Hand-over after the visit to the toy importer

They want a small flying toy for the living room: a mini quadcopter in a cage, steered with bare hands instead of a remote. The child switches it on and tosses it lightly. It then holds its height above the floor and backs away from a hand. Parents buy it on impulse, so this is a cheap product and cost weighs heavily. They expect to take 200,000 a year.

What they asked for:

- It sits on an open palm: at most 130 mm across and 65 mm high.
- It weighs no more than 35 g, because it flies close to faces.
- It flies for 6 minutes on a charge and is full again within 90 minutes.
- It charges from the importer's own USB lead, which gives 5 V and ends in a 2.5 x 0.7 mm barrel plug.
- It reacts to a hand held 50 to 100 mm from its side. The hand may come from any direction.
- The propellers must not touch a wall, a ceiling or an open palm.
- It bumps into walls and ceilings all the time, at up to 1 m/s, and must fly on afterwards.
- It stops by itself when it is turned over or a propeller jams.
- It is used indoors, at 10 to 35 °C, over carpet and hard floors.

Children will fly two of them in one room, so one must not upset the other.

The importer has no wishes about how it is built or where the parts come from. They will want to open a returned one with a small screwdriver and change a motor or the battery.

## Design

**What has to be lifted**

The mass decides most of this design, so I start there. Four small motors and a cell for six minutes come to about 14 g. Everything a child touches has to come out of the rest. My estimate in ABS is 5 g for a cage, 12 g for the frame, 3 g for a cover and 5 to 6 g for propellers, board, sensors and screws: about 40 g, or 10 g for each rotor. That is already over the 35 g asked, so cage and cover are PP, which is a seventh lighter and brings the whole to about 39 g. The frame stays ABS, because the cell's foam tape doesn't hold on PP. I still size the drive for 40 g and treat every further gram as expensive.

The propellers are 38 mm across on a 51 mm square. Their tips come within 17.1 mm of the centre, just over the shoulder of a body of 17.5 mm radius, and the rim closes round them at 115 mm. Filling the permitted 130 mm would allow propellers of about 45 mm and save some power. But the cage grows with its area, (130/115)² = 1.28, which adds over 1 g to the cage alone and more to the frame. I stay at 115 mm.

**Motors without gears**

I estimate that a rotor lifts 10 g at 28,000 rpm for 0.43 mN m. A 6 x 15 mm coreless motor gives 0.54 mN m an ampere and has 1.17 ohms. It hovers on 0.87 A, its own friction included. Stalled at 3.7 V, with 0.11 ohms more in cell, plug and board, it takes 3.7/1.28 = 2.9 A and gives 1.6 mN m, so direct drive has torque to spare. Gears would let it turn a larger propeller, but they add four gear pairs to a cheap toy. A 7 mm motor of the same length would weigh about (7/6)² = 1.36 times as much, 2.4 g more for the four.

At full throttle on a fresh cell I expect 16 g a rotor at 1.35 A: 64/40 = 1.6 times the weight in free air. That falls to about 1.3 as the cell runs down, and the guard takes some of it.

In hover the switched motors need about 2.6 of the cell's 3.4 V under load, so the cell gives 4 x 0.87 x 2.6/3.4 = 2.7 A. Six minutes use 2.7 x 0.1 = 0.27 Ah, so I take a 300 mAh pouch. Full throttle draws 4 x 1.35 = 5.4 A. The controller holds the sum under 6.5 A, below the 8 A at which the cell's protection trips.

Each propeller has a 0.72 mm square bore, 3 mm deep, pressed on the 0.8 mm shaft. They are PA6, which stays tough in a blade under 1 mm thick.

**One cage instead of four rings**

A ring round each propeller would keep walls away but leave the top open to a palm. One cage covers all four: sixteen spokes, two rings and a disc. The spokes pass nearly 18 mm above the hubs. Below, a guard of rings and ribs ties the arms to the rim.

The rim is parted at 30.6 mm above the floor. It is closed all round, because windows would let a finger straight in to the blades' tips. Sixteen 1.2 mm pegs line up the halves, and four screws hold them.

**Body, pods and heat**

Belly, arms, motor pods, feet, guard and lower rim are one ABS moulding. Separate pods would need more screws and more fitting. The cover closes belly, arms and pods along one flat seam at 22.6 mm.

An arm carries little in flight: 0.16 N at 18.6 mm from the belly is 3.0 N mm. Its two side walls alone, 0.9 x 2.4 mm each, have a section modulus of 1.7 mm³, which gives under 2 MPa. Knocks set the walls, and so does moulding: from the disc to the bottom of the cage's rim the plastic flows about 73 mm, some 80 times the 0.9 mm wall.

Each can is pushed into its pod from above. Four crush ribs grip it 0.09 mm tight, and it stops on a ledge. Ribs in the cover grip its top and hold it down. The winding loses 0.87² x 1.17 = 0.9 W in hover, inside a plastic tube. So air enters through a 4 mm hole under the hub, passes the can and leaves by four windows in the foot. I expect the can at 60 to 75 °C, still to be measured; ABS softens not far above that. The cover's PP creeps when warm, so its ribs may lose some of their grip.

**Seeing a hand past my own rim**

Infrared is the cheap way to sense both floor and hand. My first thought is a receiver on top of the dome, but the rim reaches 37.6 mm and shades it from a hand at the side. So the echo is taken by a receiver under the belly that looks out below the rim. It serves the floor emitter and two side emitters, which send in turn. The receiver on top gets another task: it listens between pulses for a second craft, and the controller drops readings taken while one is sending.

The side emitters look out front and rear, 17 mm above the floor. From the lens to the rim is about 25 mm. A beam with a half angle of 20 degrees would climb 9 mm on the way and light the rim's underside at 24.8 mm. At 10 degrees it climbs 4.4 mm, to 17 + 2.5 + 4.4 = 23.9 mm, just where the rim's screw pad begins. It may graze the pad, so the pad must move aside or its stray echo be measured and found harmless. At the guard's outer ring the upper edge of the beam, which leaves a 5 mm lens, is at 17 + 2.5 + 1.9 = 21.4 mm. A flat ring at 20.2 mm would cut into it, so the guard arches up to 25.4 mm at the four main directions. With two emitters, the craft must turn slowly to sweep the room, and the controller keeps it turning.

Soft black TPE sleeves hold the emitters and shade them. Black stands and heat-shrink close their backs, so little light crosses inside the body.

**Board, leads and cell**

The cell lies on the belly's floor on foam tape, with the board above it on two pegged posts and two ribs. The cover clamps the board, so it needs no screws. Motor leads run down a channel in the pod and along a trough in the arm. On each side of the screw boss a 0.55 mm slot grips one 0.6 mm lead and keeps it below the seam. Motors, side emitters and cell have plugs.

The barrel socket looks out of the right wall and the switch out of the left. Charging at 300 mA takes about 70 minutes and costs the charger (5 − 3.7) x 0.3 = 0.4 W. The cell's thermistor allows it from 3 to 44 °C. With the lead in, the motors stay off.

**Tools**

At 200,000 a year every solid plastic piece is injection moulded; the foam pad is die-cut. The frame needs a slide for each side sensor's bore, and the sleeve two jaws for its groove. The propellers need two tools, one for each hand, and both run black and white. White marks the left side and black the right. Colour therefore does not tell the hand, and the line must keep the hands apart. One tool makes the white and black sensor caps, both in PP.

**Putting it together**

Side sensors, lower cap, motors, pad and cell go into the frame. Then come the finished board, the seven plugs, the white cap, the cover and its four screws from below. Propellers and cage follow, with four more screws. For a repair, take off the cage, pull the propellers, then remove the cover. A motor then unplugs and pulls out. For the cell, all seven plugs come off, the board lifts out and the pad is peeled.

**Check against the brief**

- Size: met, 115 mm across of 130 and 57.6 mm high of 65.
- Mass 35 g: missed, about 39.4 g. The 0.9 mm walls are the main reason. All in ABS it would be 40.6 g; PP in cage and cover saves 8.5/7 = 1.2 g. A PP frame would save another 12/7 = 1.7 g, but first a hold for the cell without tape has to be worked out. Thinner walls must take the other 2.7 g out of frame and cover. How thin they still fill, stand knocks and grip a warm motor has to be worked out.
- Six minutes: to be tested. Hover alone leaves a tenth of the charge.
- Charge within 90 minutes: met by calculation for a cool cell, 0.3 Ah/0.3 A = 60 minutes and about 10 for the taper. After a flight it must first cool below 44 °C; whether 20 minutes are enough for that at 35 °C has to be worked out. The importer's plug fits the socket.
- Hand at 50 to 100 mm: missed except at front and rear, where it is to be tested. The rear is the weak side, because the belly partly hides its echo; I expect a fifth to a third of the front's. A hand anywhere else is seen only as the craft turns. Charging plug and switch need the room to left and right, so no emitter fits there. The controller therefore keeps the craft turning at half a turn a second: a beam passes every side once a second, the stronger front one every two, and whether that is soon enough is to be tested. The importer must be asked whether a second's wait will do; if not, more emitters must find room beside plug and switch.
- Wall, ceiling, palm: met while the cage is not bent; in a bump, to be tested. The tips run 2.4 mm inside the rim's outer face, which leaves them 2.4 − 0.9 = 1.5 mm from its wall. The rim's upper half is PP, which bends about twice as far as ABS, so a hard bump may push it against them. To take up 0.02 J within 1.5 mm it must push back with 2 x 0.02/0.0015 = 27 N. If it can't, it must be stiffened or the propellers made smaller. A child's finger can still pass between the spokes, and from below through the guard, which leaves about 12 mm between its outer ring and the rim. Spokes and ribs close enough to stop it would cost more thrust and mass than there is, so the blades' front and rear edges are half round, with a radius of 0.2 mm. The flat ends of the tips, 0.8 mm long, must be rounded too, and the plastic softened if a test at full speed still shows a cut.
- Bumps at 1 m/s: to be tested. The energy is 0.5 x 0.04 x 1² = 0.02 J. The crown is thin. In ABS I would expect it to bear about 13 N with a sound margin; PP yields at about 0.6 of the stress, which leaves only 8 N. To take the bump at that force it must give 2 x 0.02/8 = 0.005 m, and whether it does has to be worked out. A 1 m fall onto it brings 0.4 J and may break it. That would bare sharp ends and propellers, so the cage's PP is a tough grade that bends where ABS snaps, and the first moulded cages must show that they survive the fall.
- Stopping: to be tested. The controller cuts the motors on a jam or when the gyro and accelerometer show it turned over. A rotor jammed on a fresh cell draws 4.2/1.28 = 3.3 A, a little over its plug's 3 A, until the cut after 50 ms. In hover on a fresh cell, which gives 3.9 V under that load, the jam adds only (2.6/1.17 − 0.87) x 2.6/3.9 = 0.9 A to the cell's current, under the 1 A at which the controller cuts, so that threshold must come down. There is no fuse for each motor, and a hot one on a low cell stalls at too little above the 1.35 A of full throttle to blow a fuse surely. If its switch sticks on, up to 3.3² x 1.17 = 12.7 W would heat the can, so the board has a second switch that cuts all four motors. The controller opens it each time it stops them.
- 10 to 35 °C: to be tested at 35 °C, for the motors' heat and for a cell still warm from flight, which must cool below 44 °C before it charges. A cold cell gives less, so the six minutes are to be tested at 10 °C too.
- Launch by a toss, and steady height over carpet and hard floors: to be tested.
- Two craft in one room: to be tested. The rim also shades the top receiver from a craft at its own height, so the floor receiver must listen between pulses too.
- Opening with a small screwdriver: met, eight screws.
- Cheap: not costed. Parts, tools and assembly have to be, for 200,000 a year, before release.

The PP frame, the thinner walls and the rounded ends of the tips are not in the model below yet, and I will not release it for tooling without them.

design.py (build123d, millimetres) builds the pieces and their assembly, and ends with product, the parts list, where each made piece names the folder of its shop programs. Its other words: bodies: what moves as one, the first standing still; joins: how the copies of a body hold; joints: a tree, each at 0 in the pose drawn; holds_by: the pair that keeps a setting, or hand, or load; stops: copies that meet at the end of a range; cables: drawn only; order: each copy with the way it comes from, and how far; show: about six seconds of the product at work; yearly: how many are made in a year; spec: the ratings, loads, sizes and flows of such a product; drives: what moves each axis; balances: it walks, flies, swims or balances. Part 1 of 2:

FILE: design.py
"""Hand-controlled caged mini quadcopter. The feet stand on z = 0; the front sensor looks to -y."""

import math
from functools import cache

from build123d import *


# Mouldings
WALL, RIB_T = 0.9, 1
DRAFT = 1
RIB_DRAFT = 0.6
PLAY = 0.2  # between a moulding and what slips into it
ON_FLOOR = (Align.CENTER, Align.CENTER, Align.MIN)

# Rotors: the four lie on the diagonals
ROTOR_PITCH = 51
ROTOR_R = ROTOR_PITCH / math.sqrt(2)
DIAGONAL = 45

# Rim: the frame's band below the joint, the cage's above
RIM_R = 57.5
RIM_Z0, RIM_JOINT, RIM_Z1 = 24.8, 30.6, 37.6
PEG_R, PEG_ANGLES = 55.8, (15, 30, 60, 75)
PEG_D, PEG_L, PEG_HOLE_DEPTH = 1.2, 3, 4.8
PEG_RIB_D, PEG_BOSS_D = 1.9, 3.1
RIM_SCREW_R = 54.3
RIM_BOSS_D, CAGE_PILOT_DEPTH = 5, 7
PAD_TIP_R, PAD_HALF, PAD_Z, PAD_T = 49.5, 4.8, 23.9, 1.9
POST_D, POST_WEB = 2.8, 0.9

# Screws 1.4 x 5 for plastics
SCREW_D, SCREW_L, SCREW_HEAD_D, SCREW_HEAD_H = 1.4, 5, 2.7, 1.15
PILOT_D, CLEAR_D, COUNTERBORE_D, SCREW_SEAT = 1.1, 1.6, 3.1, 0.9
SPIGOT_DEPTH, LEAD_IN = 0.6, 0.3

# Upper cage
CROWN_Z, CROWN_R, KNEE_R = 57.6, 140, 3
LEG_R, LEG_LEAN = 57.3, 5
SPOKES, SPOKE_W, MAIN_SPOKE_W, SPOKE_T, SPOKE_CROWN, SPOKE_FLANK = 16, 1.7, 2, 0.9, 0.4, 8
DISC_R, RING_RADII, RING_W, RING_PROUD, DISC_EDGE = 11, (27.5, 43.3), 1.6, 0.04, 0.4
STUD_D, STUD_L = 3, 1.8
BLEND_R, BLEND_SUNK, CROWN_DIMPLE_D = 0.9, 0.1, 2.4

# Lower guard
GUARD_Z, GUARD_H, GUARD_W, GUARD_EDGE = 20.2, 2.4, 1, 0.35
GUARD_RADII, TIE_LIFT = (32, 43.6), 0.1
GUARD_PARTING = GUARD_Z + GUARD_H - 0.3
ARCH_Z, ARCH_R = 25.4, 31
BOW_ANGLE, BOW_W, BOW_R, BOW_END_R = 22.5, 1.1, 7.2, 57.3
STRAP_W, STRAP_R = 6, 6
GUSSET_W, GUSSET_Z, GUSSET_PITCH = 1.6, 13.4, 4

# Belly, arms and pods; the cover meets them at the seam
SEAM_Z = GUARD_Z + GUARD_H
BELLY_Z, BELLY_R, BELLY_EDGE, BELLY_CORNER = 5.2, 17.5, 0.5, 1.6
BAY_L, BAY_W = 33.6, 23.2
DIMPLE_D, DIMPLE_DEPTH, GATE_D = 2.8, 0.2, 1.4
BLOCK_X, BLOCK_Y = 14.2, 14.4
TUBE_R = 4.9
FLOOR_RECEIVER_AT, FLOOR_EMITTER_AT = (7, -15), (-7, 15)
ARM_ROOT_R, ARM_ROOT_W, ARM_END_R, ARM_END_W = 14, 8.8, 34, 5
BODY_SCREW_R, BODY_BOSS_D, BODY_BOSS_Z = 22, 5.4, 18.2
ARM_FLOOR, ARM_BOSS_D, ARM_BOSS_TOP = GUARD_Z + WALL, 3.2, 22
WIRE_SLOT = 0.55  # between an arm's boss and the nib on each side: it grips a motor's lead
POD_R, POD_TAPER_Z, FOOT_R, FOOT_Z, PIP_R, PIP_Z = 4.8, 9.2, 3, 2, 1.2, 1
FOOT_WINDOW_W, FOOT_SILL_Z, FOOT_SPRING_Z = 2.1, 3.4, 6.9
CHANNEL_W, CHANNEL_OUT, CHANNEL_Z, CHANNEL_CORNER = 3.8, 5.8, 8.9, 0.8
MOTOR_GRIP, MOTOR_SEAT_L, MOTOR_RIB_H, MOTOR_CREST_W, LEDGE_R = 0.09, 7.5, 8.7, 0.2, 2.6

# Side sensor holders; the rear one is like the front one
HOLDER_FRONT, HOLDER_BACK, HOLDER_W, HOLDER_PLATE, SENSOR_Z = 32.9, 25.5, 9.3, 1.4, 17
HOLDER_SLOT, HOLDER_SLOT_X, HOLDER_SLOT_Y = (1.3, 1.6), 2.3, 29.6

# Cover
DOME_Z, DOME_CROWN_R, DOME_EDGE = 32.6, 45, 2
SKIRT_Z, SKIRT_EDGE = 25.2, 1.2
ARM_ROOT_Z, ARM_END_Z, ARM_EDGE, ARM_LEAN = 29, 26.7, 1.8, 4
MOTOR_CAP_Z, MOTOR_CAP_EDGE = 27.6, 1.8
MOTOR_CAP_HOLE, MOTOR_AIR_GAP = 4, 0.5  # cooling air goes in under the hub, over the can and out at the foot's windows
COVER_BOSS_D, MOTOR_GUIDE_L = 3, 2.6
WIRE_PORT_W, WIRE_PORT_H = 5.6, 3.2

# Coreless motor 6 x 15
MOTOR_D, MOTOR_L, SHAFT_D, SHAFT_OUT, MOTOR_NOSE_D = 6, 15, 0.8, 5, 2.2
MOTOR_Z = MOTOR_CAP_Z - WALL - MOTOR_AIR_GAP

# Propeller, about its hub's underside
PROP_Z, PROP_PITCH = MOTOR_CAP_Z + 0.6, 21
HUB_D, HUB_H, HUB_PIT_D, HUB_PIT_DEPTH = 4.3, 6.1, 1, 0.3
HUB_FLATS, HUB_BORE_DEPTH = 0.72, MOTOR_Z + SHAFT_OUT - PROP_Z  # a square bore: the shaft beds into its four flats and stops on its floor
BLADE_Z, BLADE_EDGE, BLADE_CAMBER, BLADE_STEEPEST = 2.9, 0.4, 0.07, 0.6
# radius, leading edge, trailing edge, thickness
BLADE = [(0.5, 1.7, -1.7, 1), (3, 2.2, -2.6, 0.9), (5, 2.5, -3.2, 0.8), (7, 2.8, -3.6, 0.75), (9, 3, -3.8, 0.7), (11, 3, -3.8, 0.7),
         (13, 2.9, -3.6, 0.7), (15, 2.6, -3.2, 0.7), (16.5, 2.3, -2.6, 0.65), (17.6, 1.8, -1.9, 0.65), (18.5, 1.1, -1.2, 0.6), (19, 0.4, -0.4, 0.5)]

# Infrared parts in 5 mm round packages (T-1 3/4), their sleeves and caps
LED_D, LED_L, LED_FLANGE_D, LED_FLANGE_H, LEG_W, LEG_PITCH = 5, 7.6, 5.8, 1, 0.5, 2.54
LEG_STUB, MIDDLE_LEG_OUT, SHRINK_L, SHRINK_D = 0.8, 1.5, 2, 3.4
SLEEVE_D, SLEEVE_L = 6.6, 10
SLEEVE_GRIP, SEAT_L = 0.2, 2.8  # the soft sleeve is this tight on its emitter and in its holder
GROOVE_AT, GROOVE_D, GROOVE_W = 2.2, 6.2, HOLDER_PLATE + PLAY
SLEEVE_PORT_D = 6  # in the belly's underside; it widens inward into a seat for the floor sleeve's nose
CAP_D, CAP_TIP = 6.6, 4.7
CAP_BORE, CAP_FLANGE_D, CAP_FLANGE_H = LED_D + PLAY, 7.2, 0.8
CAP_L = LED_L + (CAP_D - CAP_BORE) / 2
TOP_CAP_Z, FLOOR_CAP_Z = DOME_Z - WALL - 0.2 + CAP_TIP, BELLY_Z + WALL - CAP_TIP
SIDE_SLEEVE_Y, FLOOR_SLEEVE_Z = HOLDER_FRONT + GROOVE_AT, BELLY_Z - 0.1

# Control board and what sits on it
BOARD_Z, BOARD_T, BOARD_R, BOARD_EAR_R = 21, 0.8, 15.5, 3.2
BOARD_TOP = BOARD_Z + BOARD_T
BOARD_NOTCH_X, BOARD_TONGUE_W = 12.4, 5.2  # the cell's leads come up on both sides of the charging socket
BOARD_PEG_AT, BOARD_PEG_D, BOARD_HOLE_D, BOARD_POST_D, BOARD_CLAMP_D = (5, 12.6), 1.5, 1.7, 2.4, 3.4
BOARD_REST_AT, BOARD_REST_L, BOARD_STOP_X, BOARD_CLAMP_DEPTH = (9.6, -11.2), 2, 14.4, 7.4
LEG_HOLE_D = 0.9
SOCKET_R, SOCKET_SIZE, PLUG_SIZE, PLUG_PITCH = 12.3, (4.5, 4.2, 1.55), (3.5, 2.9, 1.2), 1.2
SOCKET_ANGLES = (-45, 45, 135, 225, -90, 90)
CELL_SOCKET_X, CELL_SOCKET_SIZE, CELL_PLUG_SIZE, CELL_PIN_PITCH, PLUG_GRIP = 6.3, (4.6, 10, 1.8), (3.8, 8.6, 1.5), 1.7, 0.04
JACK_X, JACK_SIZE, JACK_NOSE_D, JACK_NOSE_L, JACK_BORE, JACK_PINS, JACK_HOLE_D = 12.4, (6.4, 5, 4.6), 4.2, 2.2, 2.6, (-1.4, 1.2), 1
JACK_Z = BOARD_Z - JACK_SIZE[2] / 2
JACK_PORT_D, JACK_RIM_X = JACK_NOSE_D + 0.3, 18.1

# Stands under the three infrared parts on the board: they set the height, shut in the back and back up the caps
STAND_WALL, STAND_BORE, STAND_CUP_D, STAND_CUP_DEPTH, CAP_END_PLAY = 0.7, 4, LED_FLANGE_D + 0.1, 1.4, 0.1
SHORT_STAND_L = TOP_CAP_Z - CAP_L - CAP_END_PLAY - BOARD_TOP
LONG_STAND_L = BOARD_Z - CAP_END_PLAY - CAP_L - FLOOR_CAP_Z

# Slide switch, right angle
SLIDE_SWITCH_L = 8.5  # body length along the travel
SLIDE_SWITCH_W = 3.7  # body width
SLIDE_SWITCH_H = 3.5  # body height, along the lever
SLIDE_SWITCH_TURN = 90  # 0: lever up from the board, 90: lever level with the board
SLIDE_SWITCH_MID = 1.85  # height of the body's middle above the board
SLIDE_SWITCH_LEVER = 4  # how far the lever stands out
SLIDE_SWITCH_LEVER_X = 2  # lever size along the travel
SLIDE_SWITCH_LEVER_Y = 1.5  # lever size across
SLIDE_SWITCH_TRAVEL = 2  # travel from one position to the next
SLIDE_SWITCH_WAYS = 2  # positions
SLIDE_SWITCH_PINS = [[-2.5, 0], [0, 0], [2.5, 0]]  # pins' places on the board, x and y
SLIDE_SWITCH_PEGS = []  # x of the frame's solder legs, if it has them
SLIDE_SWITCH_PIN = 0.6  # pin width
SWITCH_X, SWITCH_HOLE_D, LEVER_Z = -13.2, 0.9, BOARD_Z - SLIDE_SWITCH_MID
SWITCH_PORT_W, SWITCH_PORT_H = SLIDE_SWITCH_LEVER_X + SLIDE_SWITCH_TRAVEL + 1, SLIDE_SWITCH_LEVER_Y + 1

# Cell 852025 (a pouch of 8.5 x 20 x 25 and its protection board) and the foam tape under it
POUCH_SIZE, CELL_END = (25, 20, 8.5), 2.5
FOAM_SIZE, FOAM_CORNER = (22, 14, 0.5), 1
FLOOR_Z = BELLY_Z + WALL
CELL_Z = FLOOR_Z + FOAM_SIZE[2]
CELL_TOP = CELL_Z + POUCH_SIZE[2]
WIRE_D, CELL_WIRE_D = 0.6, 1.1


def tan(degrees):
    return math.tan(math.radians(degrees))


def polar(r, degrees, z=0, across=0):
    a = math.radians(degrees)
    return Vector(r * math.cos(a) - across * math.sin(a), r * math.sin(a) + across * math.cos(a), z)


def both_ways(x, y):
    return [(x, y), (-x, -y)]


def round_z(shape, count, start=0):
    """Copies of a shape, evenly spaced about z."""
    return [shape.rotate(Axis.Z, start + 360 / count * k, transform=True) for k in range(count)]


def turned(*points, rounds=()):
    """A solid of revolution about z through (r, z) points; rounds: (index of a point, radius)."""
    with BuildPart() as body:
        with BuildSketch(Plane.XZ) as section:
            Polygon(*points, align=None)
            for index, radius in rounds:
                fillet(section.vertices().sort_by_distance((*points[index], 0))[0], radius)
        revolve(axis=Axis.Z)
    return body.part


def pin(d, z0, z1, draft=RIB_DRAFT):
    """A round pin of diameter d at z0 that narrows toward z1."""
    return turned((0, z0), (d / 2, z0), (d / 2 - abs(z1 - z0) * tan(draft), z1), (0, z1))


def lead_in_hole(d, z0, z1, draft=0):
    """A hole from z0 to z1 with a chamfer at its mouth, z0; with draft, d is its size half way down."""
    way, lean = math.copysign(1, z1 - z0), abs(z1 - z0) * tan(draft) / 2
    return turned((0, z0), (d / 2 + lean + LEAD_IN / 2, z0), (d / 2 + lean, z0 + way * LEAD_IN), (d / 2 - lean, z1), (0, z1))


def drafted(points, z0, z1, draft=RIB_DRAFT, corner=0):
    """A prism on an anticlockwise polygon at z0 that narrows toward z1."""
    way = 1 if z1 > z0 else -1
    with BuildPart() as prism:
        with BuildSketch() as plan:
            Polygon(*[(x, way * y) for x, y in points[::way]], align=None)
            if corner:
                fillet(plan.vertices(), corner)
        extrude(amount=abs(z1 - z0), taper=draft)
    return Pos(0, 0, z0) * Rot(90 - 90 * way, 0, 0) * prism.part


def corners(x0, x1, width, y=0):
    return [(x0, y - width / 2), (x1, y - width / 2), (x1, y + width / 2), (x0, y + width / 2)]


def peg_places():
    return [Rot(0, 0, quarter + angle) * Pos(PEG_R, 0) for quarter in range(0, 360, 90) for angle in PEG_ANGLES]


# ---------------------------------------------------------------- upper cage

def crown_z(r, inset=0):
    return CROWN_Z - CROWN_R + math.sqrt((CROWN_R - inset) ** 2 - r * r)


def cage_section(inset, z0):
    """Half the section of all that lies inset under the spokes' outside, down to z0."""
    leg = lambda z: (LEG_R - inset - (z - RIM_Z1) * tan(LEG_LEAN), z)
    with BuildSketch() as section:
        Polygon((0, z0), leg(z0), leg(CROWN_Z + 1), (0, CROWN_Z + 1), align=None)
        with Locations((0, CROWN_Z - CROWN_R)):
            Circle(CROWN_R - inset, mode=Mode.INTERSECT)
        fillet(section.vertices().sort_by_distance((RIM_R, crown_z(RIM_R), 0))[0], KNEE_R - inset)
    return section.sketch


def spoke(width):
    """Up the leg, round the knee and over the crown into the disc. Its flanks lean, which gives the leg its draft too."""
    crown, knee, leg = (Plane.XZ * cage_section(0, RIM_Z1 - 0.4)).edges().filter_by(lambda e: e.center().X > 1 and e.center().Z > RIM_Z1).sort_by(Axis.X)
    root, top = leg.vertices().sort_by(Axis.Z)
    bend = crown.vertices().sort_by(Axis.X)[-1]
    over = lambda r: (r, 0, crown_z(r))
    with BuildPart() as bar:
        with BuildLine() as path:
            Line(root, top)
            ThreePointArc(top, knee @ 0.5, bend)
            ThreePointArc(bend, over(RING_RADII[0]), over(DISC_R - 1))
        with BuildSketch(Plane(root, x_dir=(0, 1, 0), z_dir=Vector(top) - Vector(root))):
            half = width / 2 - (SPOKE_T - SPOKE_CROWN) * tan(SPOKE_FLANK)
            with BuildLine():
                Polyline((half, SPOKE_CROWN), (width / 2, SPOKE_T), (-width / 2, SPOKE_T), (-half, SPOKE_CROWN))
                ThreePointArc((-half, SPOKE_CROWN), (0, 0), (half, SPOKE_CROWN))
            make_face()
        sweep(path=path.wire())
    return bar.part


def cage_ring(r):
    at = lambda out, inset: (r + out * RING_W / 2, crown_z(r + out * RING_W / 2, inset))
    with BuildPart() as ring:
        with BuildSketch(Plane.XZ.rotated((0, 0, 180 / SPOKES))):
            with BuildLine():
                Polyline(at(-1, SPOKE_CROWN - 0.1), at(-1, SPOKE_T + RING_PROUD), at(1, SPOKE_T + RING_PROUD), at(1, SPOKE_CROWN - 0.1))
                ThreePointArc(at(1, SPOKE_CROWN - 0.1), at(0, -RING_PROUD), at(-1, SPOKE_CROWN - 0.1))
            make_face()
        revolve(axis=Axis.Z)
    return ring.part


def cage_disc():
    with BuildPart() as disc:
        with BuildSketch(Plane.XZ) as section:
            with Locations((0, CROWN_Z - CROWN_R)):
                Circle(CROWN_R + RING_PROUD)
                Circle(CROWN_R - SPOKE_T - RING_PROUD, mode=Mode.SUBTRACT)
            Rectangle(DISC_R, CROWN_Z + 1, align=Align.MIN, mode=Mode.INTERSECT)
            fillet(section.vertices().group_by(Axis.X)[-1].sort_by(Axis.Y)[-1], DISC_EDGE)
        revolve(axis=Axis.Z)
        add(pin(2 * CROWN_DIMPLE_D, CROWN_Z - SPOKE_T, CROWN_Z - SPOKE_T - DIMPLE_DEPTH, 75))  # keeps the wall under the gate's dimple
        add(pin(CROWN_DIMPLE_D, CROWN_Z + RING_PROUD, CROWN_Z - DIMPLE_DEPTH, 45), mode=Mode.SUBTRACT)
    return Rot(0, 0, 180 / SPOKES) * disc.part


def spoke_blends(width):
    """The rounded corners where a spoke on +x meets the disc, both rings and the band."""
    aside = width / 2 - BLEND_SUNK + BLEND_R
    with BuildPart() as blends:
        with BuildSketch():
            for r, edges in ((DISC_R - RING_W / 2, (1,)), *((r, (1, -1)) for r in RING_RADII)):
                x = [math.sqrt((r + out * (RING_W / 2 - BLEND_SUNK + BLEND_R)) ** 2 - aside ** 2) for out in edges]
                Polygon(*corners(x[-1] if len(x) > 1 else r, x[0], 2 * aside), align=None)
                with Locations(*[(at, side * aside) for at in x for side in (1, -1)]):
                    Circle(BLEND_R, mode=Mode.SUBTRACT)
        extrude(amount=CROWN_Z)
        with BuildSketch(Plane.XZ.rotated((0, 0, 180))):
            with Locations((0, CROWN_Z - CROWN_R)):
                Circle(CROWN_R - SPOKE_CROWN / 2)
                Circle(CROWN_R - SPOKE_T - RING_PROUD / 2, mode=Mode.SUBTRACT)
            Rectangle(RIM_R, CROWN_Z, align=Align.MIN, mode=Mode.INTERSECT)
        revolve(axis=Axis.Z, mode=Mode.INTERSECT)
        with BuildSketch(Plane.YZ.offset(LEG_R - SPOKE_T + BLEND_SUNK)):
            with Locations((0, RIM_Z1 - BLEND_SUNK)):
                Rectangle(2 * aside, BLEND_R, align=ON_FLOOR[1:])
            with Locations(*[(side * aside, RIM_Z1 - BLEND_SUNK + BLEND_R) for side in (1, -1)]):
                Circle(BLEND_R - BLEND_SUNK / 2, mode=Mode.SUBTRACT)
        extrude(amount=SPOKE_T - 3 * BLEND_SUNK)
    return blends.part


def cage_hangers():
    """The screw post under a main spoke, webbed to its leg, and the ejector stud under the inner ring beside it."""
    top, tip = CROWN_Z, RIM_JOINT - SPIGOT_DEPTH
    with BuildPart() as hangers:
        with Locations((RIM_SCREW_R, 0)):
            add(pin(POST_D + 2 * (top - tip) * tan(RIB_DRAFT), top, tip))
        add(drafted(corners(RIM_SCREW_R, RIM_R, POST_WEB + 2 * (top - RIM_JOINT) * tan(RIB_DRAFT)), top, RIM_JOINT))
        with Locations(polar(RING_RADII[0], DIAGONAL)):
            add(pin(STUD_D + 0.2, top, crown_z(RING_RADII[0], SPOKE_T) - STUD_L, 2 * DRAFT))
        with BuildSketch(Plane.XZ.rotated((0, 0, 180))):
            add(cage_section(SPOKE_T * 0.6, tip - 1))
        revolve(axis=Axis.Z, mode=Mode.INTERSECT)
        with Locations((RIM_SCREW_R, 0)):
            add(lead_in_hole(PILOT_D, tip, tip + CAGE_PILOT_DEPTH, RIB_DRAFT), mode=Mode.SUBTRACT)
    return hangers.part


@cache
def make_upper_cage():
    r0 = RIM_R - (RIM_JOINT - RIM_Z0) * tan(RIB_DRAFT)
    r1 = r0 - (RIM_Z1 - RIM_JOINT) * tan(RIB_DRAFT)
    tip = RIM_JOINT - PEG_L
    with BuildPart() as cage:
        add(turned((r0 - WALL, RIM_JOINT), (r0, RIM_JOINT), (r1, RIM_Z1), (r1 - WALL, RIM_Z1)))
        with Locations(*peg_places()):
            add(turned((0, tip), (PEG_D / 2 - LEAD_IN, tip), (PEG_D / 2, tip + LEAD_IN), (PEG_D / 2, RIM_JOINT), (0, RIM_JOINT)))
            add(pin(PEG_RIB_D, RIM_Z1, RIM_JOINT))
        add([*round_z(spoke(MAIN_SPOKE_W), 4), *[s for k, s in enumerate(round_z(spoke(SPOKE_W), SPOKES)) if k % 4]])
        add([cage_disc(), *map(cage_ring, RING_RADII)])
        add([*round_z(spoke_blends(MAIN_SPOKE_W), 4), *[s for k, s in enumerate(round_z(spoke_blends(SPOKE_W), SPOKES)) if k % 4]])
        add(round_z(cage_hangers(), 4))
    return cage.part


# ---------------------------------------------------------------- lower frame

def arch_section(rise, z0):
    """Across a main direction: all below the guard's underside, lifted by rise, down to z0."""
    with BuildSketch() as section:
        with Locations((0, ARCH_Z - ARCH_R + rise)):
            Circle(ARCH_R)
        Polygon(*corners(-RIM_R, RIM_R, GUARD_Z + rise - z0, (GUARD_Z + rise + z0) / 2), align=None)
        with Locations((0, z0)):
            Rectangle(2 * RIM_R, RIM_R, align=(Align.CENTER, Align.MIN), mode=Mode.INTERSECT)
    return section.sketch


def guard_bar(plan, lift=0):
    """A bar of the guard on this plan, arched over +x and rounded along its underside."""
    with BuildPart() as bar:
        extrude(plan, amount=RIM_JOINT)
        with BuildSketch(Plane.YZ):
            add(arch_section(GUARD_H, 1))
            add(arch_section(lift, 0), mode=Mode.SUBTRACT)
        extrude(amount=RIM_R, mode=Mode.INTERSECT)
        underside = bar.faces().filter_by(lambda f: f.normal_at().Z < -0.5)
        fillet([e for face in underside for e in face.edges() if e.length > GUARD_H], GUARD_EDGE)
    return bar.part


def guard_quarter():
    """Both rings between two diagonals, with the ribs that tie them."""
    inner, outer = GUARD_RADII
    clear = (arm_width(inner) - WALL) / math.sqrt(2)  # the rings end in the walls of arm and strap
    with BuildPart() as guard:
        for r in GUARD_RADII:
            with BuildSketch(mode=Mode.PRIVATE) as ring:
                Circle(r + GUARD_W / 2)
                Circle(r - GUARD_W / 2, mode=Mode.SUBTRACT)
                Polygon((clear, 0), (RIM_R + clear, -RIM_R), (RIM_R + clear, RIM_R), align=None, mode=Mode.INTERSECT)
            add(guard_bar(ring.sketch))
        for angle, end, width in ((0, RIM_SCREW_R - COUNTERBORE_D / 2 - WALL / 2, GUARD_W), (BOW_ANGLE, outer, BOW_W), (-BOW_ANGLE, outer, BOW_W)):
            with BuildSketch(mode=Mode.PRIVATE) as tie:
                with Locations(Rot(0, 0, angle)):
                    Polygon(*corners(inner, end, width), align=None)
            add(guard_bar(tie.sketch, TIE_LIFT))
    return guard.part


def bow(width, radius, start, lift=0, widest=GUARD_PARTING):
    """A rib along +x from start that sweeps up into the rim. Its flanks draw in above and below the height widest."""
    centre = BOW_END_R - radius
    with BuildPart() as rib:
        with BuildSketch(Plane.XZ):
            with Locations((centre, GUARD_Z + radius)):
                Circle(radius - lift)
                Circle(radius - lift - GUARD_H, mode=Mode.SUBTRACT)
                Rectangle(radius + 1, radius + 1, align=(Align.MIN, Align.MAX), mode=Mode.INTERSECT)
            Polygon(*corners(start, centre, GUARD_H, GUARD_Z + lift + GUARD_H / 2), align=None)
        extrude(amount=width, both=True)
        with BuildSketch(Plane.YZ):
            flank = [(width / 2 - abs(z - widest) * tan(DRAFT), z) for z in (GUARD_Z - 1, widest, RIM_Z1)]
            Polygon(*flank, *[(-y, z) for y, z in reversed(flank)], align=None)
        extrude(amount=RIM_R, mode=Mode.INTERSECT)
        if not lift:
            underside = rib.faces().filter_by(lambda f: f.normal_at().Z < -0.5)
            fillet([e for face in underside for e in face.edges() if abs(e.center().Y) > 0.1], GUARD_EDGE)
    return rib.part


@cache
def strap_room():
    return bow(STRAP_W - 2 * WALL, STRAP_R, GUARD_RADII[1] + 0.2, WALL, RIM_JOINT)


def strap():
    """The broad channel on a diagonal, with its two gussets down to the pod."""
    start = GUARD_RADII[1] - 0.8
    with BuildPart() as channel:
        add(bow(STRAP_W, STRAP_R, start))
        add(strap_room(), mode=Mode.SUBTRACT)
        with BuildSketch(Plane.XZ):
            Polygon((ROTOR_R, SEAM_Z), (ROTOR_R, GUSSET_Z), (ROTOR_R + POD_R - 0.1, GUSSET_Z), (start + WALL / 2, GUARD_Z + 0.3), (start + WALL / 2, SEAM_Z), align=None)
        gusset = extrude(amount=GUSSET_W, both=True, mode=Mode.PRIVATE) & drafted(corners(ROTOR_R + 1, RIM_R, GUSSET_W), SEAM_Z, GUSSET_Z - 1, 2 * DRAFT)
        with GridLocations(0, GUSSET_PITCH, 1, 2):
            add(gusset)
    return channel.part


def softened(body, z, edge):
    """The body with the edges of its end at z rounded."""
    with BuildPart() as soft:
        add(body)
        if edge > 0:
            fillet(soft.faces().filter_by(Plane.XY).sort_by(lambda f: abs(f.center().Z - z))[0].edges(), edge)
    return soft.part


def bays(inset, z, edge):
    """What stands out of the round body, from the seam to z: the cell's bay, two corner blocks and two sensor tubes."""
    with BuildPart() as body:
        add(softened(drafted(corners(inset - BAY_L / 2, BAY_L / 2 - inset, BAY_W - 2 * inset), SEAM_Z, z, DRAFT, BELLY_CORNER - inset), z, edge - inset))
        with PolarLocations(0, 2):
            add(softened(drafted(corners(BLOCK_X / 3, BLOCK_X - inset, BLOCK_Y - 2 * inset, BLOCK_Y / 2), SEAM_Z, z, DRAFT, BELLY_CORNER - inset), z, edge - inset))
        with Locations(FLOOR_RECEIVER_AT, FLOOR_EMITTER_AT):
            add(softened(pin(2 * (TUBE_R - inset), SEAM_Z, z, DRAFT), z, edge - inset))
    return body.part


@cache
def belly(inset):
    z = BELLY_Z + inset
    with BuildPart() as body:
        add(softened(pin(2 * (BELLY_R - inset), SEAM_Z, z, DRAFT), z, BELLY_EDGE - inset))
        add(bays(inset, z, BELLY_EDGE))
    return body.part


def arm_width(r):
    return ARM_ROOT_W + (ARM_END_W - ARM_ROOT_W) * (r - ARM_ROOT_R) / (ARM_END_R - ARM_ROOT_R)


def arm_plan(inset, r0=ARM_ROOT_R, r1=ARM_END_R):
    w0, w1 = arm_width(r0) / 2 - inset, arm_width(r1) / 2 - inset
    return [(r0, -w0), (r1, -w1), (r1, w1), (r0, w0)]


def pod_radius(z):
    knee = POD_R - (SEAM_Z - POD_TAPER_Z) * tan(RIB_DRAFT)
    if z >= POD_TAPER_Z:
        return knee + (z - POD_TAPER_Z) * tan(RIB_DRAFT)
    return FOOT_R + (knee - FOOT_R) * (z - FOOT_Z) / (POD_TAPER_Z - FOOT_Z)


def pod_skin():
    """Arm, screw boss, wire channel and pod with its foot, lying on +x."""
    with BuildPart() as skin:
        with Locations((ROTOR_R, 0)):
            add(turned((0, 0), (PIP_R - 0.2, 0), (PIP_R + 0.1, PIP_Z), (FOOT_R, FOOT_Z), (pod_radius(POD_TAPER_Z), POD_TAPER_Z), (POD_R, SEAM_Z), (0, SEAM_Z), rounds=((1, 0.8), (3, 1), (4, 2))))
        add(drafted(arm_plan(0), SEAM_Z, GUARD_Z, DRAFT))
        add(softened(drafted(corners(ROTOR_R - CHANNEL_OUT, ROTOR_R, CHANNEL_W), SEAM_Z, CHANNEL_Z, DRAFT, CHANNEL_CORNER + 0.3), CHANNEL_Z, CHANNEL_CORNER))
        with Locations((BODY_SCREW_R, 0)):
            add(pin(BODY_BOSS_D, SEAM_Z, BODY_BOSS_Z, DRAFT))
    return skin.part


def pod_room():
    floor = FOOT_Z + WALL
    with BuildPart() as room:
        with Locations((ROTOR_R, 0)):
            add(turned((0, floor), *[(pod_radius(z) - WALL, z) for z in (floor, POD_TAPER_Z, SEAM_Z)], (0, SEAM_Z)))
        add(drafted(corners(ROTOR_R - CHANNEL_OUT + WALL, ROTOR_R, CHANNEL_W - 2 * WALL), SEAM_Z, CHANNEL_Z + WALL, DRAFT))
    return room.part


def arm_room():
    """The trough in which a motor's leads lie, under the seam all the way from the belly to the pod."""
    return drafted(arm_plan(WALL, ARM_ROOT_R, ROTOR_R - POD_R + 0.3), SEAM_Z, ARM_FLOOR, DRAFT)


def arm_boss():
    """The screw's boss in the trough, and a nib on each wall: the leads are pressed in between, clear of screw and cover."""
    nib, wall = ARM_BOSS_D / 2 + WIRE_SLOT, (arm_width(BODY_SCREW_R) - WALL) / 2
    with BuildPart() as boss:
        with BuildSketch(Plane.YZ.offset(BODY_SCREW_R)):
            Polygon((nib, ARM_FLOOR), (wall, ARM_FLOOR), (wall, SEAM_Z), (nib + LEAD_IN, SEAM_Z), (nib, ARM_BOSS_TOP), align=None)
        extrude(amount=RIB_T / 2, both=True)
        mirror(about=Plane.XZ)
        with Locations((BODY_SCREW_R, 0)):
            add(pin(ARM_BOSS_D, ARM_FLOOR, ARM_BOSS_TOP))
    return boss.part


def arm_screw_hole():
    """The clearance hole through an arm's boss, and the counterbore from below."""
    with BuildPart() as hole:
        with Locations((BODY_SCREW_R, 0)):
            add(pin(CLEAR_D, ARM_BOSS_TOP, GUARD_Z, 0))
            add(pin(COUNTERBORE_D + 2 * (GUARD_Z - BODY_BOSS_Z) * tan(RIB_DRAFT), BODY_BOSS_Z, GUARD_Z))
    return hole.part


def motor_rib():
    """One of four crush ribs in a pod: its narrow crest grips the lower half of the can, which stops on its ledge."""
    grip, ledge, top, out = (MOTOR_D - MOTOR_GRIP) / 2, MOTOR_Z - MOTOR_L, MOTOR_Z - MOTOR_L + MOTOR_RIB_H, lambda z: pod_radius(z) - WALL / 2
    lean = MOTOR_SEAT_L / 2 * tan(RIB_DRAFT)
    with BuildPart() as rib:
        with BuildSketch(Plane.XZ):
            Polygon((LEDGE_R - 0.1, FOOT_SILL_Z), (out(FOOT_SILL_Z), FOOT_SILL_Z), (out(POD_TAPER_Z), POD_TAPER_Z), (out(top), top), (grip + 0.5, top), (grip + lean, ledge + MOTOR_SEAT_L), (grip - lean, ledge), (LEDGE_R, ledge), align=None)
        extrude(amount=WALL, both=True)
        add(drafted(corners(0, POD_R + 1, RIB_T + 0.3), 0, SEAM_Z), mode=Mode.INTERSECT)
        with Locations(*[Pos(grip, side * MOTOR_CREST_W / 2) * Rot(0, 0, 90 - side * DIAGONAL) * Pos(0, RIB_T / 2) for side in (1, -1)]):
            add(drafted(corners(-RIB_T, RIB_T, RIB_T), top, ledge), mode=Mode.SUBTRACT)  # bevels beside the crest
    return rib.part


def round_ended(plane, width, centre, end, length):
    """A slot through a wall: round about the height centre, square and a little wider at the height end."""
    with BuildPart() as slot:
        with BuildSketch(plane):
            r, wide = width / 2, width / 2 + abs(end - centre) * tan(DRAFT)
            with BuildLine():
                Polyline((-r, centre), (-wide, end), (wide, end), (r, centre))
                ThreePointArc((r, centre), (0, centre - math.copysign(r, end - centre)), (-r, centre))
            make_face()
        extrude(amount=length, dir=plane.z_dir)
    return slot.part


def cradle(inset, x0, x1, top):
    """The U section of a side sensor's holder, from x0 to x1."""
    half = HOLDER_W / 2 - inset
    with BuildPart() as trough:
        with BuildSketch(Plane.YZ.offset(x0)):
            with BuildLine():
                lean = (top - SENSOR_Z) * tan(RIB_DRAFT)
                Polyline((-half, SENSOR_Z), (-half - lean, top), (half + lean, top), (half, SENSOR_Z))
                ThreePointArc((half, SENSOR_Z), (0, SENSOR_Z - half), (-half, SENSOR_Z))
            make_face()
        extrude(amount=x1 - x0)
    return trough.part


@cache
def holder_room():
    with BuildPart() as room:
        add(cradle(WALL, HOLDER_BACK - 1, HOLDER_FRONT, RIM_JOINT))
        split(bisect_by=Plane((HOLDER_FRONT - HOLDER_PLATE, 0, SENSOR_Z), z_dir=(1, 0, -tan(RIB_DRAFT))), keep=Keep.BOTTOM)
    return room.part


def holder_bore():
    return Plane.YZ.offset(HOLDER_FRONT - HOLDER_PLATE - 0.1) * Pos(0, SENSOR_Z) * pin(GROOVE_D - SLEEVE_GRIP, 0, RIM_R, 0)


def holder():
    """A side sensor's holder, hanging from the inner arch on +x."""
    top, bottom = ARCH_Z + GUARD_H - 0.6, SENSOR_Z - HOLDER_W
    with BuildPart() as block:
        add(cradle(0, HOLDER_BACK - 1, HOLDER_FRONT + 1, top))
        with BuildSketch(Plane.XZ):
            lean = (top - bottom) * tan(RIB_DRAFT)
            Polygon((HOLDER_BACK + lean, bottom), (HOLDER_FRONT - lean, bottom), (HOLDER_FRONT, top), (HOLDER_FRONT - HOLDER_PLATE - 1.5, top), (HOLDER_BACK, SEAM_Z), align=None)
        extrude(amount=HOLDER_W, both=True, mode=Mode.INTERSECT)
        aside = HOLDER_W / 2 + BLEND_R
        corner = ARCH_Z - ARCH_R + math.sqrt((ARCH_R + GUARD_EDGE - BLEND_R) ** 2 - aside ** 2)
        with BuildSketch(Plane.YZ.offset(GUARD_RADII[0] - GUARD_W + 2 * BLEND_SUNK)):  # blends into the arch
            Polygon(*corners(-aside, aside, BLEND_R + GUARD_EDGE, corner + (BLEND_R + GUARD_EDGE) / 2), align=None)
            with Locations((aside, corner), (-aside, corner)):
                Circle(BLEND_R, mode=Mode.SUBTRACT)
        extrude(amount=GUARD_W - 2 * BLEND_SUNK)
        add(holder_room(), mode=Mode.SUBTRACT)
        add(holder_bore(), mode=Mode.SUBTRACT)
        with Locations(*[(HOLDER_SLOT_Y, side * HOLDER_SLOT_X, bottom) for side in (1, -1)]):
            Box(HOLDER_SLOT[1], HOLDER_SLOT[0], HOLDER_W, align=ON_FLOOR, mode=Mode.SUBTRACT)
    return block.part


@cache
def belly_ports():
    """The notches for the switch's lever and the charging socket, open to the seam."""
    with BuildPart() as ports:
        add(round_ended(Plane.YZ.offset(BELLY_R - 2), JACK_PORT_D, JACK_Z, SEAM_Z, 3))
        add(drafted(corners(-BELLY_R - 1, 2 - BELLY_R, SWITCH_PORT_W), SEAM_Z, LEVER_Z - SWITCH_PORT_H / 2, DRAFT))
    return ports.part


def belly_fittings():
    """Board posts and rests, 0.6 or more clear of the cell."""
    x, y = BOARD_PEG_AT
    grown = 2 * (BOARD_Z - FLOOR_Z) * tan(RIB_DRAFT)
    peg_top = BOARD_TOP + 1.4
    with BuildPart() as fittings:
        with PolarLocations(0, 2):
            with Locations((x, y)):
                add(pin(BOARD_POST_D + grown, FLOOR_Z, BOARD_Z))
                add(turned((0, BOARD_Z), (BOARD_PEG_D / 2, BOARD_Z), (BOARD_PEG_D / 2, peg_top - LEAD_IN), (BOARD_PEG_D / 2 - LEAD_IN, peg_top), (0, peg_top)))
            with Locations(Rot(0, 0, math.degrees(math.atan2(y, x)))):
                add(drafted(corners(math.hypot(x, y), BELLY_R - WALL / 2 - 0.15, RIB_T + grown / 2), FLOOR_Z, BOARD_Z - 1))
            add(drafted(corners(BOARD_REST_AT[0], BOARD_REST_AT[0] + BOARD_REST_L, RIB_T + grown / 2, BOARD_REST_AT[1]), FLOOR_Z, BOARD_Z))
    return fittings.part


def screw_pocket(face, mouth, spigot_d):
    """Recess for a boss in the face, clearance hole, and the counterbore from the mouth below."""
    seat = face - SPIGOT_DEPTH - SCREW_SEAT
    with BuildPart() as pocket:
        add(lead_in_hole(spigot_d + PLAY, face, face - SPIGOT_DEPTH))
        add(pin(CLEAR_D, face, seat, 0))
        add(pin(COUNTERBORE_D + 2 * (seat - mouth) * tan(RIB_DRAFT), mouth, seat))
    return pocket.part


def pod():
    """A hollow pod with its arm and strap, lying on +x."""
    with BuildPart() as shell:
        add([pod_skin(), strap()])
        add(pod_room(), mode=Mode.SUBTRACT)
        with Locations((ROTOR_R, 0)):
            with PolarLocations(0, 4):
                add(round_ended(Plane.YZ, FOOT_WINDOW_W, FOOT_SPRING_Z, FOOT_SILL_Z, POD_R), mode=Mode.SUBTRACT)
            with PolarLocations(0, 4, DIAGONAL):
                add(motor_rib())
    return shell.part


def lower_band():
    """The frame's half of the rim, with its peg bosses and screw pads."""
    lean = (RIM_JOINT - RIM_Z0) * tan(RIB_DRAFT)
    with BuildPart() as band:
        add(turned((RIM_R - WALL - 2 * lean, RIM_Z0), (RIM_R, RIM_Z0), (RIM_R - lean, RIM_JOINT), (RIM_R - WALL - lean, RIM_JOINT)))
        with PolarLocations(0, 4):
            add(drafted([(PAD_TIP_R, 0), (RIM_R - 0.35, -PAD_HALF), (RIM_R - 0.35, PAD_HALF)], PAD_Z, PAD_Z + PAD_T))
        with PolarLocations(RIM_SCREW_R, 4):
            add(pin(RIM_BOSS_D, PAD_Z, RIM_JOINT))
        with Locations(*peg_places()):
            add(pin(PEG_BOSS_D, RIM_Z0, RIM_JOINT, DRAFT))
            add(lead_in_hole(PEG_D + PLAY, RIM_JOINT, RIM_JOINT - PEG_HOLE_DEPTH, RIB_DRAFT), mode=Mode.SUBTRACT)
        with PolarLocations(RIM_SCREW_R, 4):
            add(screw_pocket(RIM_JOINT, PAD_Z, POST_D), mode=Mode.SUBTRACT)
    return band.part


def floor_holes():
    """For the black cap, and the conical seat that traps the floor emitter's sleeve under its stand."""
    seat = turned((0, BELLY_Z), (SLEEVE_PORT_D / 2, BELLY_Z), (SLEEVE_D / 2 + PLAY, FLOOR_Z), (0, FLOOR_Z))
    return [Pos(*FLOOR_RECEIVER_AT) * lead_in_hole(CAP_D + PLAY, FLOOR_Z, BELLY_Z), Pos(*FLOOR_EMITTER_AT) * seat]


def gate_scar():
    """The ring that stays in the belly's dimple when the sprue is drilled away."""
    floor = BELLY_Z + DIMPLE_DEPTH
    return turned((0, floor + WALL / 2), (GATE_D / 2, floor + WALL / 2), (GATE_D / 2, floor - GATE_D / 2 / tan(59)), (0, floor))


@cache
def make_lower_frame():
    with BuildPart() as frame:
        add(belly(0))
        add(round_ended(Plane.YZ.offset(BELLY_R - 2), JACK_PORT_D + 2 * WALL, JACK_Z, SEAM_Z, JACK_RIM_X - BELLY_R + 2))
        add(round_z(pod(), 4, DIAGONAL))
        add([belly(WALL), belly_ports(), *round_z(arm_room(), 4, DIAGONAL)], mode=Mode.SUBTRACT)
        add([belly_fittings(), *round_z(arm_boss(), 4, DIAGONAL)])
        add([*floor_holes(), *round_z(arm_screw_hole(), 4, DIAGONAL), pin(DIMPLE_D, BELLY_Z, BELLY_Z + DIMPLE_DEPTH, 45)], mode=Mode.SUBTRACT)
        add(gate_scar())
        add([*round_z(guard_quarter(), 4), *round_z(bow(BOW_W, BOW_R, GUARD_RADII[1]), 8, BOW_ANGLE), *round_z(holder(), 2, 90), lower_band()])
    return frame.part


# ---------------------------------------------------------------- cover

def dome(inset):
    with BuildPart() as body:
        with BuildSketch(Plane.XZ) as section:
            r = BELLY_R - inset
            Polygon((0, SEAM_Z), (r, SEAM_Z), (r - (DOME_Z + 1 - SEAM_Z) * tan(DRAFT), DOME_Z + 1), (0, DOME_Z + 1), align=None)
            with Locations((0, DOME_Z - DOME_CROWN_R)):
                Circle(DOME_CROWN_R - inset, mode=Mode.INTERSECT)
            fillet(section.vertices().sort_by_distance((BELLY_R, DOME_Z, 0))[0], DOME_EDGE - inset)
        revolve(axis=Axis.Z)
    return body.part


def cover_arm(inset):
    """An arm of the cover with the cap for a motor, lying on +x."""
    with BuildPart() as arm:
        add(drafted(arm_plan(inset), SEAM_Z, DOME_Z, ARM_LEAN))
        split(bisect_by=Plane((ARM_ROOT_R, 0, ARM_ROOT_Z - inset), z_dir=(ARM_ROOT_Z - ARM_END_Z, 0, ARM_END_R - ARM_ROOT_R)), keep=Keep.BOTTOM)
        fillet(arm.faces().sort_by(Axis.Z)[-1].edges().sort_by(SortBy.LENGTH)[-2:], ARM_EDGE - inset)
        r, top = POD_R - inset, MOTOR_CAP_Z - inset
        with Locations((ROTOR_R, 0)):
            add(turned((0, SEAM_Z), (r, SEAM_Z), (r - (top - SEAM_Z) * tan(DRAFT), top), (0, top), rounds=((2, MOTOR_CAP_EDGE - inset),)))
    return arm.part


@cache
def cover_body(inset):
    with BuildPart() as body:
        add(bays(inset, SKIRT_Z - inset, SKIRT_EDGE))
        add(dome(inset))
        add(round_z(cover_arm(inset), 4, DIAGONAL))
    return body.part


def wire_port():
    """The arch through which a side emitter's leads leave the cover, lying on +x."""
    with BuildPart() as port:
        with BuildSketch(Plane.YZ.offset(BELLY_R - 2)):
            with Locations((0, SEAM_Z)):
                Ellipse(WIRE_PORT_W / 2, WIRE_PORT_H)
                Rectangle(WIRE_PORT_W, WIRE_PORT_H + 1, align=(Align.CENTER, Align.MAX), mode=Mode.SUBTRACT)
        extrude(amount=2.5)
    return port.part


def motor_guide():
    """One of four crush ribs in a motor's cap: it grips the top of the can and holds it down on its ledge."""
    r, top, tip = (MOTOR_D - MOTOR_GRIP) / 2, MOTOR_CAP_Z - WALL / 2, MOTOR_Z - MOTOR_GUIDE_L
    with BuildPart() as rib:
        with BuildSketch(Plane.XZ):
            inner = MOTOR_CAP_HOLE / 2 + LEAD_IN / 2
            Polygon((inner, top), (inner, MOTOR_Z), (r, MOTOR_Z), (r, tip + 0.6), (r + 0.5, tip), (POD_R, tip), (POD_R, top), align=None)
        extrude(amount=WALL / 2, both=True)
    return rib.part


def ear_ring():
    """Stands on the board's ear round the floor receiver's joints: a blow on the black cap goes through the stand into the cover."""
    bore, lean = BOARD_EAR_R - WALL, (DOME_Z - BOARD_TOP) * tan(RIB_DRAFT)
    return turned((bore, BOARD_TOP), (BOARD_EAR_R, BOARD_TOP), (BOARD_EAR_R + lean, DOME_Z), (bore - lean, DOME_Z))


def cover_fittings():
    """Screw bosses, motor guides, the board's clamps and stops."""
    tip = ARM_BOSS_TOP
    grown = lambda z: 2 * (DOME_Z - z) * tan(RIB_DRAFT)
    with BuildPart() as fittings:
        with PolarLocations(BODY_SCREW_R, 4, DIAGONAL):
            add(pin(COVER_BOSS_D + grown(tip), DOME_Z, tip))
        with PolarLocations(ROTOR_R, 4, DIAGONAL):
            with PolarLocations(0, 4, DIAGONAL):
                add(motor_guide())
        with Locations(*both_ways(*BOARD_PEG_AT)):
            add(pin(BOARD_CLAMP_D + grown(BOARD_TOP), DOME_Z, BOARD_TOP))
        with Locations(FLOOR_RECEIVER_AT):
            add(ear_ring())
        with PolarLocations(0, 2):
            add(drafted(corners(BOARD_STOP_X, BELLY_R - WALL - 0.1, RIB_T + grown(BOARD_TOP)), DOME_Z, BOARD_TOP))
            add(drafted(corners(BELLY_R - 2, BELLY_R, RIB_T + grown(SEAM_Z)), DOME_Z, SEAM_Z))
        with BuildPart(mode=Mode.INTERSECT):
            add(dome(WALL / 2))
            with Locations(FLOOR_RECEIVER_AT):
                add(pin(2 * TUBE_R - WALL, SEAM_Z, SKIRT_Z - WALL / 2, 0))
            add(round_z(cover_arm(WALL / 2), 4, DIAGONAL))
            add(pin(2 * RIM_R, BOARD_Z, SEAM_Z, 0))
    return fittings.part


@cache
def make_cover():
    with BuildPart() as cover:
        add(cover_body(0))
        add(cover_body(WALL), mode=Mode.SUBTRACT)
        add(cover_fittings())
        for side, width, bottom in ((1, JACK_PORT_D, JACK_Z + JACK_PORT_D / 2), (-1, SWITCH_PORT_W, LEVER_Z + SWITCH_PORT_H / 2)):
            x = side * (BELLY_R - RIB_T / 2 - 0.1)
            add(drafted(corners(x - RIB_T / 2, x + RIB_T / 2, width - 0.3), SEAM_Z + 0.3, bottom))  # tongues that close the notches
        with PolarLocations(0, 2, 90):
            add(wire_port(), mode=Mode.SUBTRACT)
        with PolarLocations(BODY_SCREW_R, 4, DIAGONAL):
            add(lead_in_hole(PILOT_D, ARM_BOSS_TOP, GUARD_Z + SCREW_L + 1.3, RIB_DRAFT), mode=Mode.SUBTRACT)
        with Locations(*both_ways(*BOARD_PEG_AT)):
            add(lead_in_hole(BOARD_HOLE_D, BOARD_TOP, BOARD_TOP + BOARD_CLAMP_DEPTH, RIB_DRAFT), mode=Mode.SUBTRACT)
        with PolarLocations(ROTOR_R, 4, DIAGONAL):
            add(lead_in_hole(MOTOR_CAP_HOLE, MOTOR_CAP_Z - WALL, MOTOR_CAP_Z), mode=Mode.SUBTRACT)
        add(pin(CAP_FLANGE_D + 0.4, SEAM_Z, TOP_CAP_Z - CAP_TIP, 0), mode=Mode.SUBTRACT)
        add(lead_in_hole(CAP_D + PLAY, TOP_CAP_Z - CAP_TIP, DOME_Z), mode=Mode.SUBTRACT)
    return cover.part


# ---------------------------------------------------------------- propellers, caps, sleeves, pad, board

def blade_slope(r):
    return min(PROP_PITCH / (2 * math.pi * r), BLADE_STEEPEST)

def mean_line(r, lead, trail, share):
    """(y, z) in the middle of the blade's thickness, at this share of the chord from the trailing edge."""
    y = trail + share * (lead - trail)
    return y, BLADE_Z + y * blade_slope(r) + 4 * share * (1 - share) * BLADE_CAMBER * (lead - trail)


def propeller(hand):
    """hand 1 lifts when it turns anticlockwise, seen from above; -1 clockwise."""
    with BuildPart() as blade:
        for r, lead, trail, thickness in BLADE:
            nose = BLADE_EDGE / 2  # front and rear edges are half round, for fingers
            middle = [(mean_line(r, lead - nose, trail + nose, share), t) for share, t in ((0, BLADE_EDGE), (0.5, thickness), (1, BLADE_EDGE))]
            rear, front = (hand * trail, middle[0][0][1]), (hand * lead, middle[-1][0][1])
            back, face = ([(hand * y, z + side * t / 2) for (y, z), t in middle] for side in (1, -1))
            with BuildSketch(Plane.YZ.offset(r)):
                with BuildLine():
                    ThreePointArc(back[0], rear, face[0])
                    Spline(face)
                    ThreePointArc(face[-1], front, back[-1])
                    Spline(back[::-1])
                make_face()
        loft()
    with BuildPart() as prop:
        add(turned((0, 0), (HUB_D / 2, 0), (HUB_D / 2, HUB_H), (0, HUB_H), rounds=((2, HUB_D / 2 - 0.3),)))
        with PolarLocations(0, 2):
            add(blade.part)
        add(pin(HUB_PIT_D, HUB_H, HUB_H - HUB_PIT_DEPTH, 20), mode=Mode.SUBTRACT)  # the gate lies in this pit
        Box(HUB_FLATS, HUB_FLATS, HUB_BORE_DEPTH, align=ON_FLOOR, mode=Mode.SUBTRACT)
        Cone(SHAFT_D / 2 + LEAD_IN, HUB_FLATS / 4, 2 * LEAD_IN, align=ON_FLOOR, mode=Mode.SUBTRACT)
    return prop.part


@cache
def make_propeller_ccw():
    return propeller(1)


@cache
def make_propeller_cw():
    return propeller(-1)


@cache
def make_sensor_cap():
    """Tip at the origin, open toward -z."""
    r, bore, shoulder, foot = CAP_D / 2, CAP_BORE / 2, -CAP_TIP, -CAP_TIP - CAP_FLANGE_H
    with BuildPart() as cap:
        with BuildSketch(Plane.XZ):
            with BuildLine():
                CenterArc((0, -r), r, 0, 90)
                CenterArc((0, -r), bore, 0, 90)
                Line((0, 0), (0, bore - r))
                lean = (CAP_L - r) * tan(RIB_DRAFT)
                Polyline((r, -r), (r, shoulder), (CAP_FLANGE_D / 2, shoulder), (CAP_FLANGE_D / 2, foot), (r + 2 * lean, foot), (r + lean, -CAP_L), (bore + lean + LEAD_IN / 2, -CAP_L), (bore + lean, LEAD_IN - CAP_L), (bore, -r))
            make_face()
        revolve(axis=Axis.Z)
    return cap.part


@cache
def make_sensor_sleeve():
    """Mouth at the origin, the emitter's seat toward -z. Like a grommet, it is pushed through its holder until the groove snaps in."""
    r, neck, bore, shoulder = SLEEVE_D / 2, GROOVE_D / 2, (LED_D - SLEEVE_GRIP) / 2, -GROOVE_AT - GROOVE_W
    nose, rear = r - GROOVE_AT * tan(DRAFT), r - (SLEEVE_L + shoulder) * tan(RIB_DRAFT)
    with BuildPart() as sleeve:
        add(turned((0, 0), (nose - LEAD_IN, 0), (nose, -2 * LEAD_IN), (r, -GROOVE_AT), (neck, -GROOVE_AT), (neck, shoulder), (r, shoulder), (rear, -SLEEVE_L), (0, -SLEEVE_L)))
        add(lead_in_hole(2 * bore, -SLEEVE_L, SEAT_L - SLEEVE_L), mode=Mode.SUBTRACT)
        add(pin(2 * (bore + (SLEEVE_L - SEAT_L) * tan(RIB_DRAFT)), 0, SEAT_L - SLEEVE_L), mode=Mode.SUBTRACT)
    return sleeve.part


def stand(length):
    """Foot on z = 0. The legs pass through the stem, and the package's flange lies in the cup."""
    cup, ledge = STAND_CUP_D / 2, length - STAND_CUP_DEPTH
    bore, foot = STAND_BORE / 2, STAND_BORE / 2 - ledge * tan(RIB_DRAFT)
    with BuildPart() as spacer:
        add(turned((foot, 0), (foot + STAND_WALL, 0), (bore + STAND_WALL, ledge - 1.2), (cup + STAND_WALL, ledge - 0.2), (cup + STAND_WALL, length),
                   (cup + 0.1, length), (cup, length - LEAD_IN), (cup, ledge), (bore + LEAD_IN, ledge), (bore, ledge - LEAD_IN)))
    return spacer.part


@cache
def make_short_stand():
    return stand(SHORT_STAND_L)


@cache
def make_long_stand():
    return stand(LONG_STAND_L)


@cache
def make_foam_pad():
    with BuildPart() as pad:
        with BuildSketch():
            RectangleRounded(*FOAM_SIZE[:2], FOAM_CORNER)
        extrude(amount=FOAM_SIZE[2])
    return pad.part


def leg_places(at, count):
    """Two legs in a row; a receiver's middle leg is formed out to -y."""
    x, y = at
    return [(x - LEG_PITCH / 2, y), *[(x, y - MIDDLE_LEG_OUT)] * (count - 2), (x + LEG_PITCH / 2, y)]


SWITCH_HOLES = [(SWITCH_X, along) for along, across in SLIDE_SWITCH_PINS]
JACK_HOLES = [(JACK_X + x, 0) for x in JACK_PINS]


@cache
def board_outline():
    with BuildSketch() as outline:
        Circle(BOARD_R)
        with Locations(FLOOR_RECEIVER_AT, FLOOR_EMITTER_AT):
            Circle(BOARD_EAR_R)
        fillet([v for v in outline.vertices() if abs(Vector(v).length - BOARD_R) < 0.01 and abs(v.Y) > 1], 1)
        for side in (1, -1):
            Polygon(*corners(BOARD_NOTCH_X, BOARD_R + 1, BOARD_R, side * (BOARD_R + BOARD_TONGUE_W) / 2), align=None, mode=Mode.SUBTRACT)
        fillet([v for v in outline.vertices() if v.X > BOARD_NOTCH_X - 0.01 and abs(v.Y) > 1], 0.5)
    return outline.sketch.face()


@cache
def make_control_board():
    with BuildPart() as board:
        extrude(board_outline(), amount=BOARD_T)
        for d, places in ((BOARD_HOLE_D, both_ways(*BOARD_PEG_AT)), (SWITCH_HOLE_D, SWITCH_HOLES), (JACK_HOLE_D, JACK_HOLES),
                          (LEG_HOLE_D, leg_places((0, 0), 3) + leg_places(FLOOR_RECEIVER_AT, 3) + leg_places(FLOOR_EMITTER_AT, 2))):
            with Locations(*places):
                Hole(d / 2)
    return board.part


# ---------------------------------------------------------------- bought parts

@cache
def make_motor_can():
    with BuildPart() as can:
        with Locations((0, 0, -MOTOR_L / 2)):
            Cylinder(MOTOR_D / 2, MOTOR_L)
        fillet(can.edges().group_by(Axis.Z)[-1], 0.4)
        with Locations((0, 0, 0.2)):
            Cylinder(MOTOR_NOSE_D / 2, 0.6)  # nose of the front bush
        with Locations((0, 0, -MOTOR_L)):
            Cylinder(MOTOR_D / 2 - 0.5, 0.8, mode=Mode.SUBTRACT)  # the brush cap lies inside the rolled rim
        with Locations((0, 0, 0.5)):
            Hole(SHAFT_D / 2 + 0.03, MOTOR_L - 2.5)
    return can.part


@cache
def make_motor_shaft():
    with BuildPart() as shaft:
        with Locations((0, 0, 3 - MOTOR_L)):
            Cylinder(SHAFT_D / 2, SHAFT_OUT + MOTOR_L - 3, align=ON_FLOOR)
        chamfer(shaft.edges().group_by(Axis.Z)[-1], 0.1)
    return shaft.part


def round_package():
    """A 5 mm round package: its back on z = 0, the lens toward +z."""
    top = LED_FLANGE_H + LED_L
    return turned((0, 0), (LED_FLANGE_D / 2, 0), (LED_FLANGE_D / 2, LED_FLANGE_H), (LED_D / 2, LED_FLANGE_H), (LED_D / 2, top), (0, top), rounds=((4, LED_D / 2 - 0.05),))


def on_stand(legs, stand_length):
    """The package as it sits on its stand, with the board's face on z = 0."""
    back = stand_length - STAND_CUP_DEPTH
    with BuildPart() as package:
        with Locations((0, 0, back)):
            add(round_package())
        with Locations(*[(x, y, back) for x, y in leg_places((0, 0), legs)]):
            Box(LEG_W, LEG_W, back + BOARD_T + LEG_STUB, align=(Align.CENTER, Align.CENTER, Align.MAX))
    return package.part


@cache
def make_side_emitter():
    with BuildPart() as emitter:
        add(round_package())
        add(turned((0, 0), (LED_FLANGE_D / 2, 0), (SHRINK_D / 2, -SHRINK_L / 2), (SHRINK_D / 2, -SHRINK_L), (0, -SHRINK_L)))  # black heat-shrink over back and joints
    return emitter.part


def make_floor_emitter():
    return on_stand(2, SHORT_STAND_L)


def make_floor_receiver():
    return on_stand(3, LONG_STAND_L)


def make_top_receiver():
    return on_stand(3, SHORT_STAND_L)


def make_cell():
    length, width, thickness = POUCH_SIZE
    with BuildPart() as cell:
        with Locations((-CELL_END / 2, 0)):
            Box(length, width, thickness, align=ON_FLOOR)
        fillet(cell.edges().filter_by(Axis.X), 0.3 * thickness)
        with Locations((length / 2, 0, 1)):
            Box(CELL_END, width - 2, thickness - 2, align=ON_FLOOR)  # protection board and thermistor under tape
    return cell.part


def pins(places, width):
    with BuildPart() as legs:
        with Locations(*[(x, y, -BOARD_T - LEG_STUB) for x, y in places]):
            Box(width, width, BOARD_T + LEG_STUB, align=ON_FLOOR)
    return legs.part
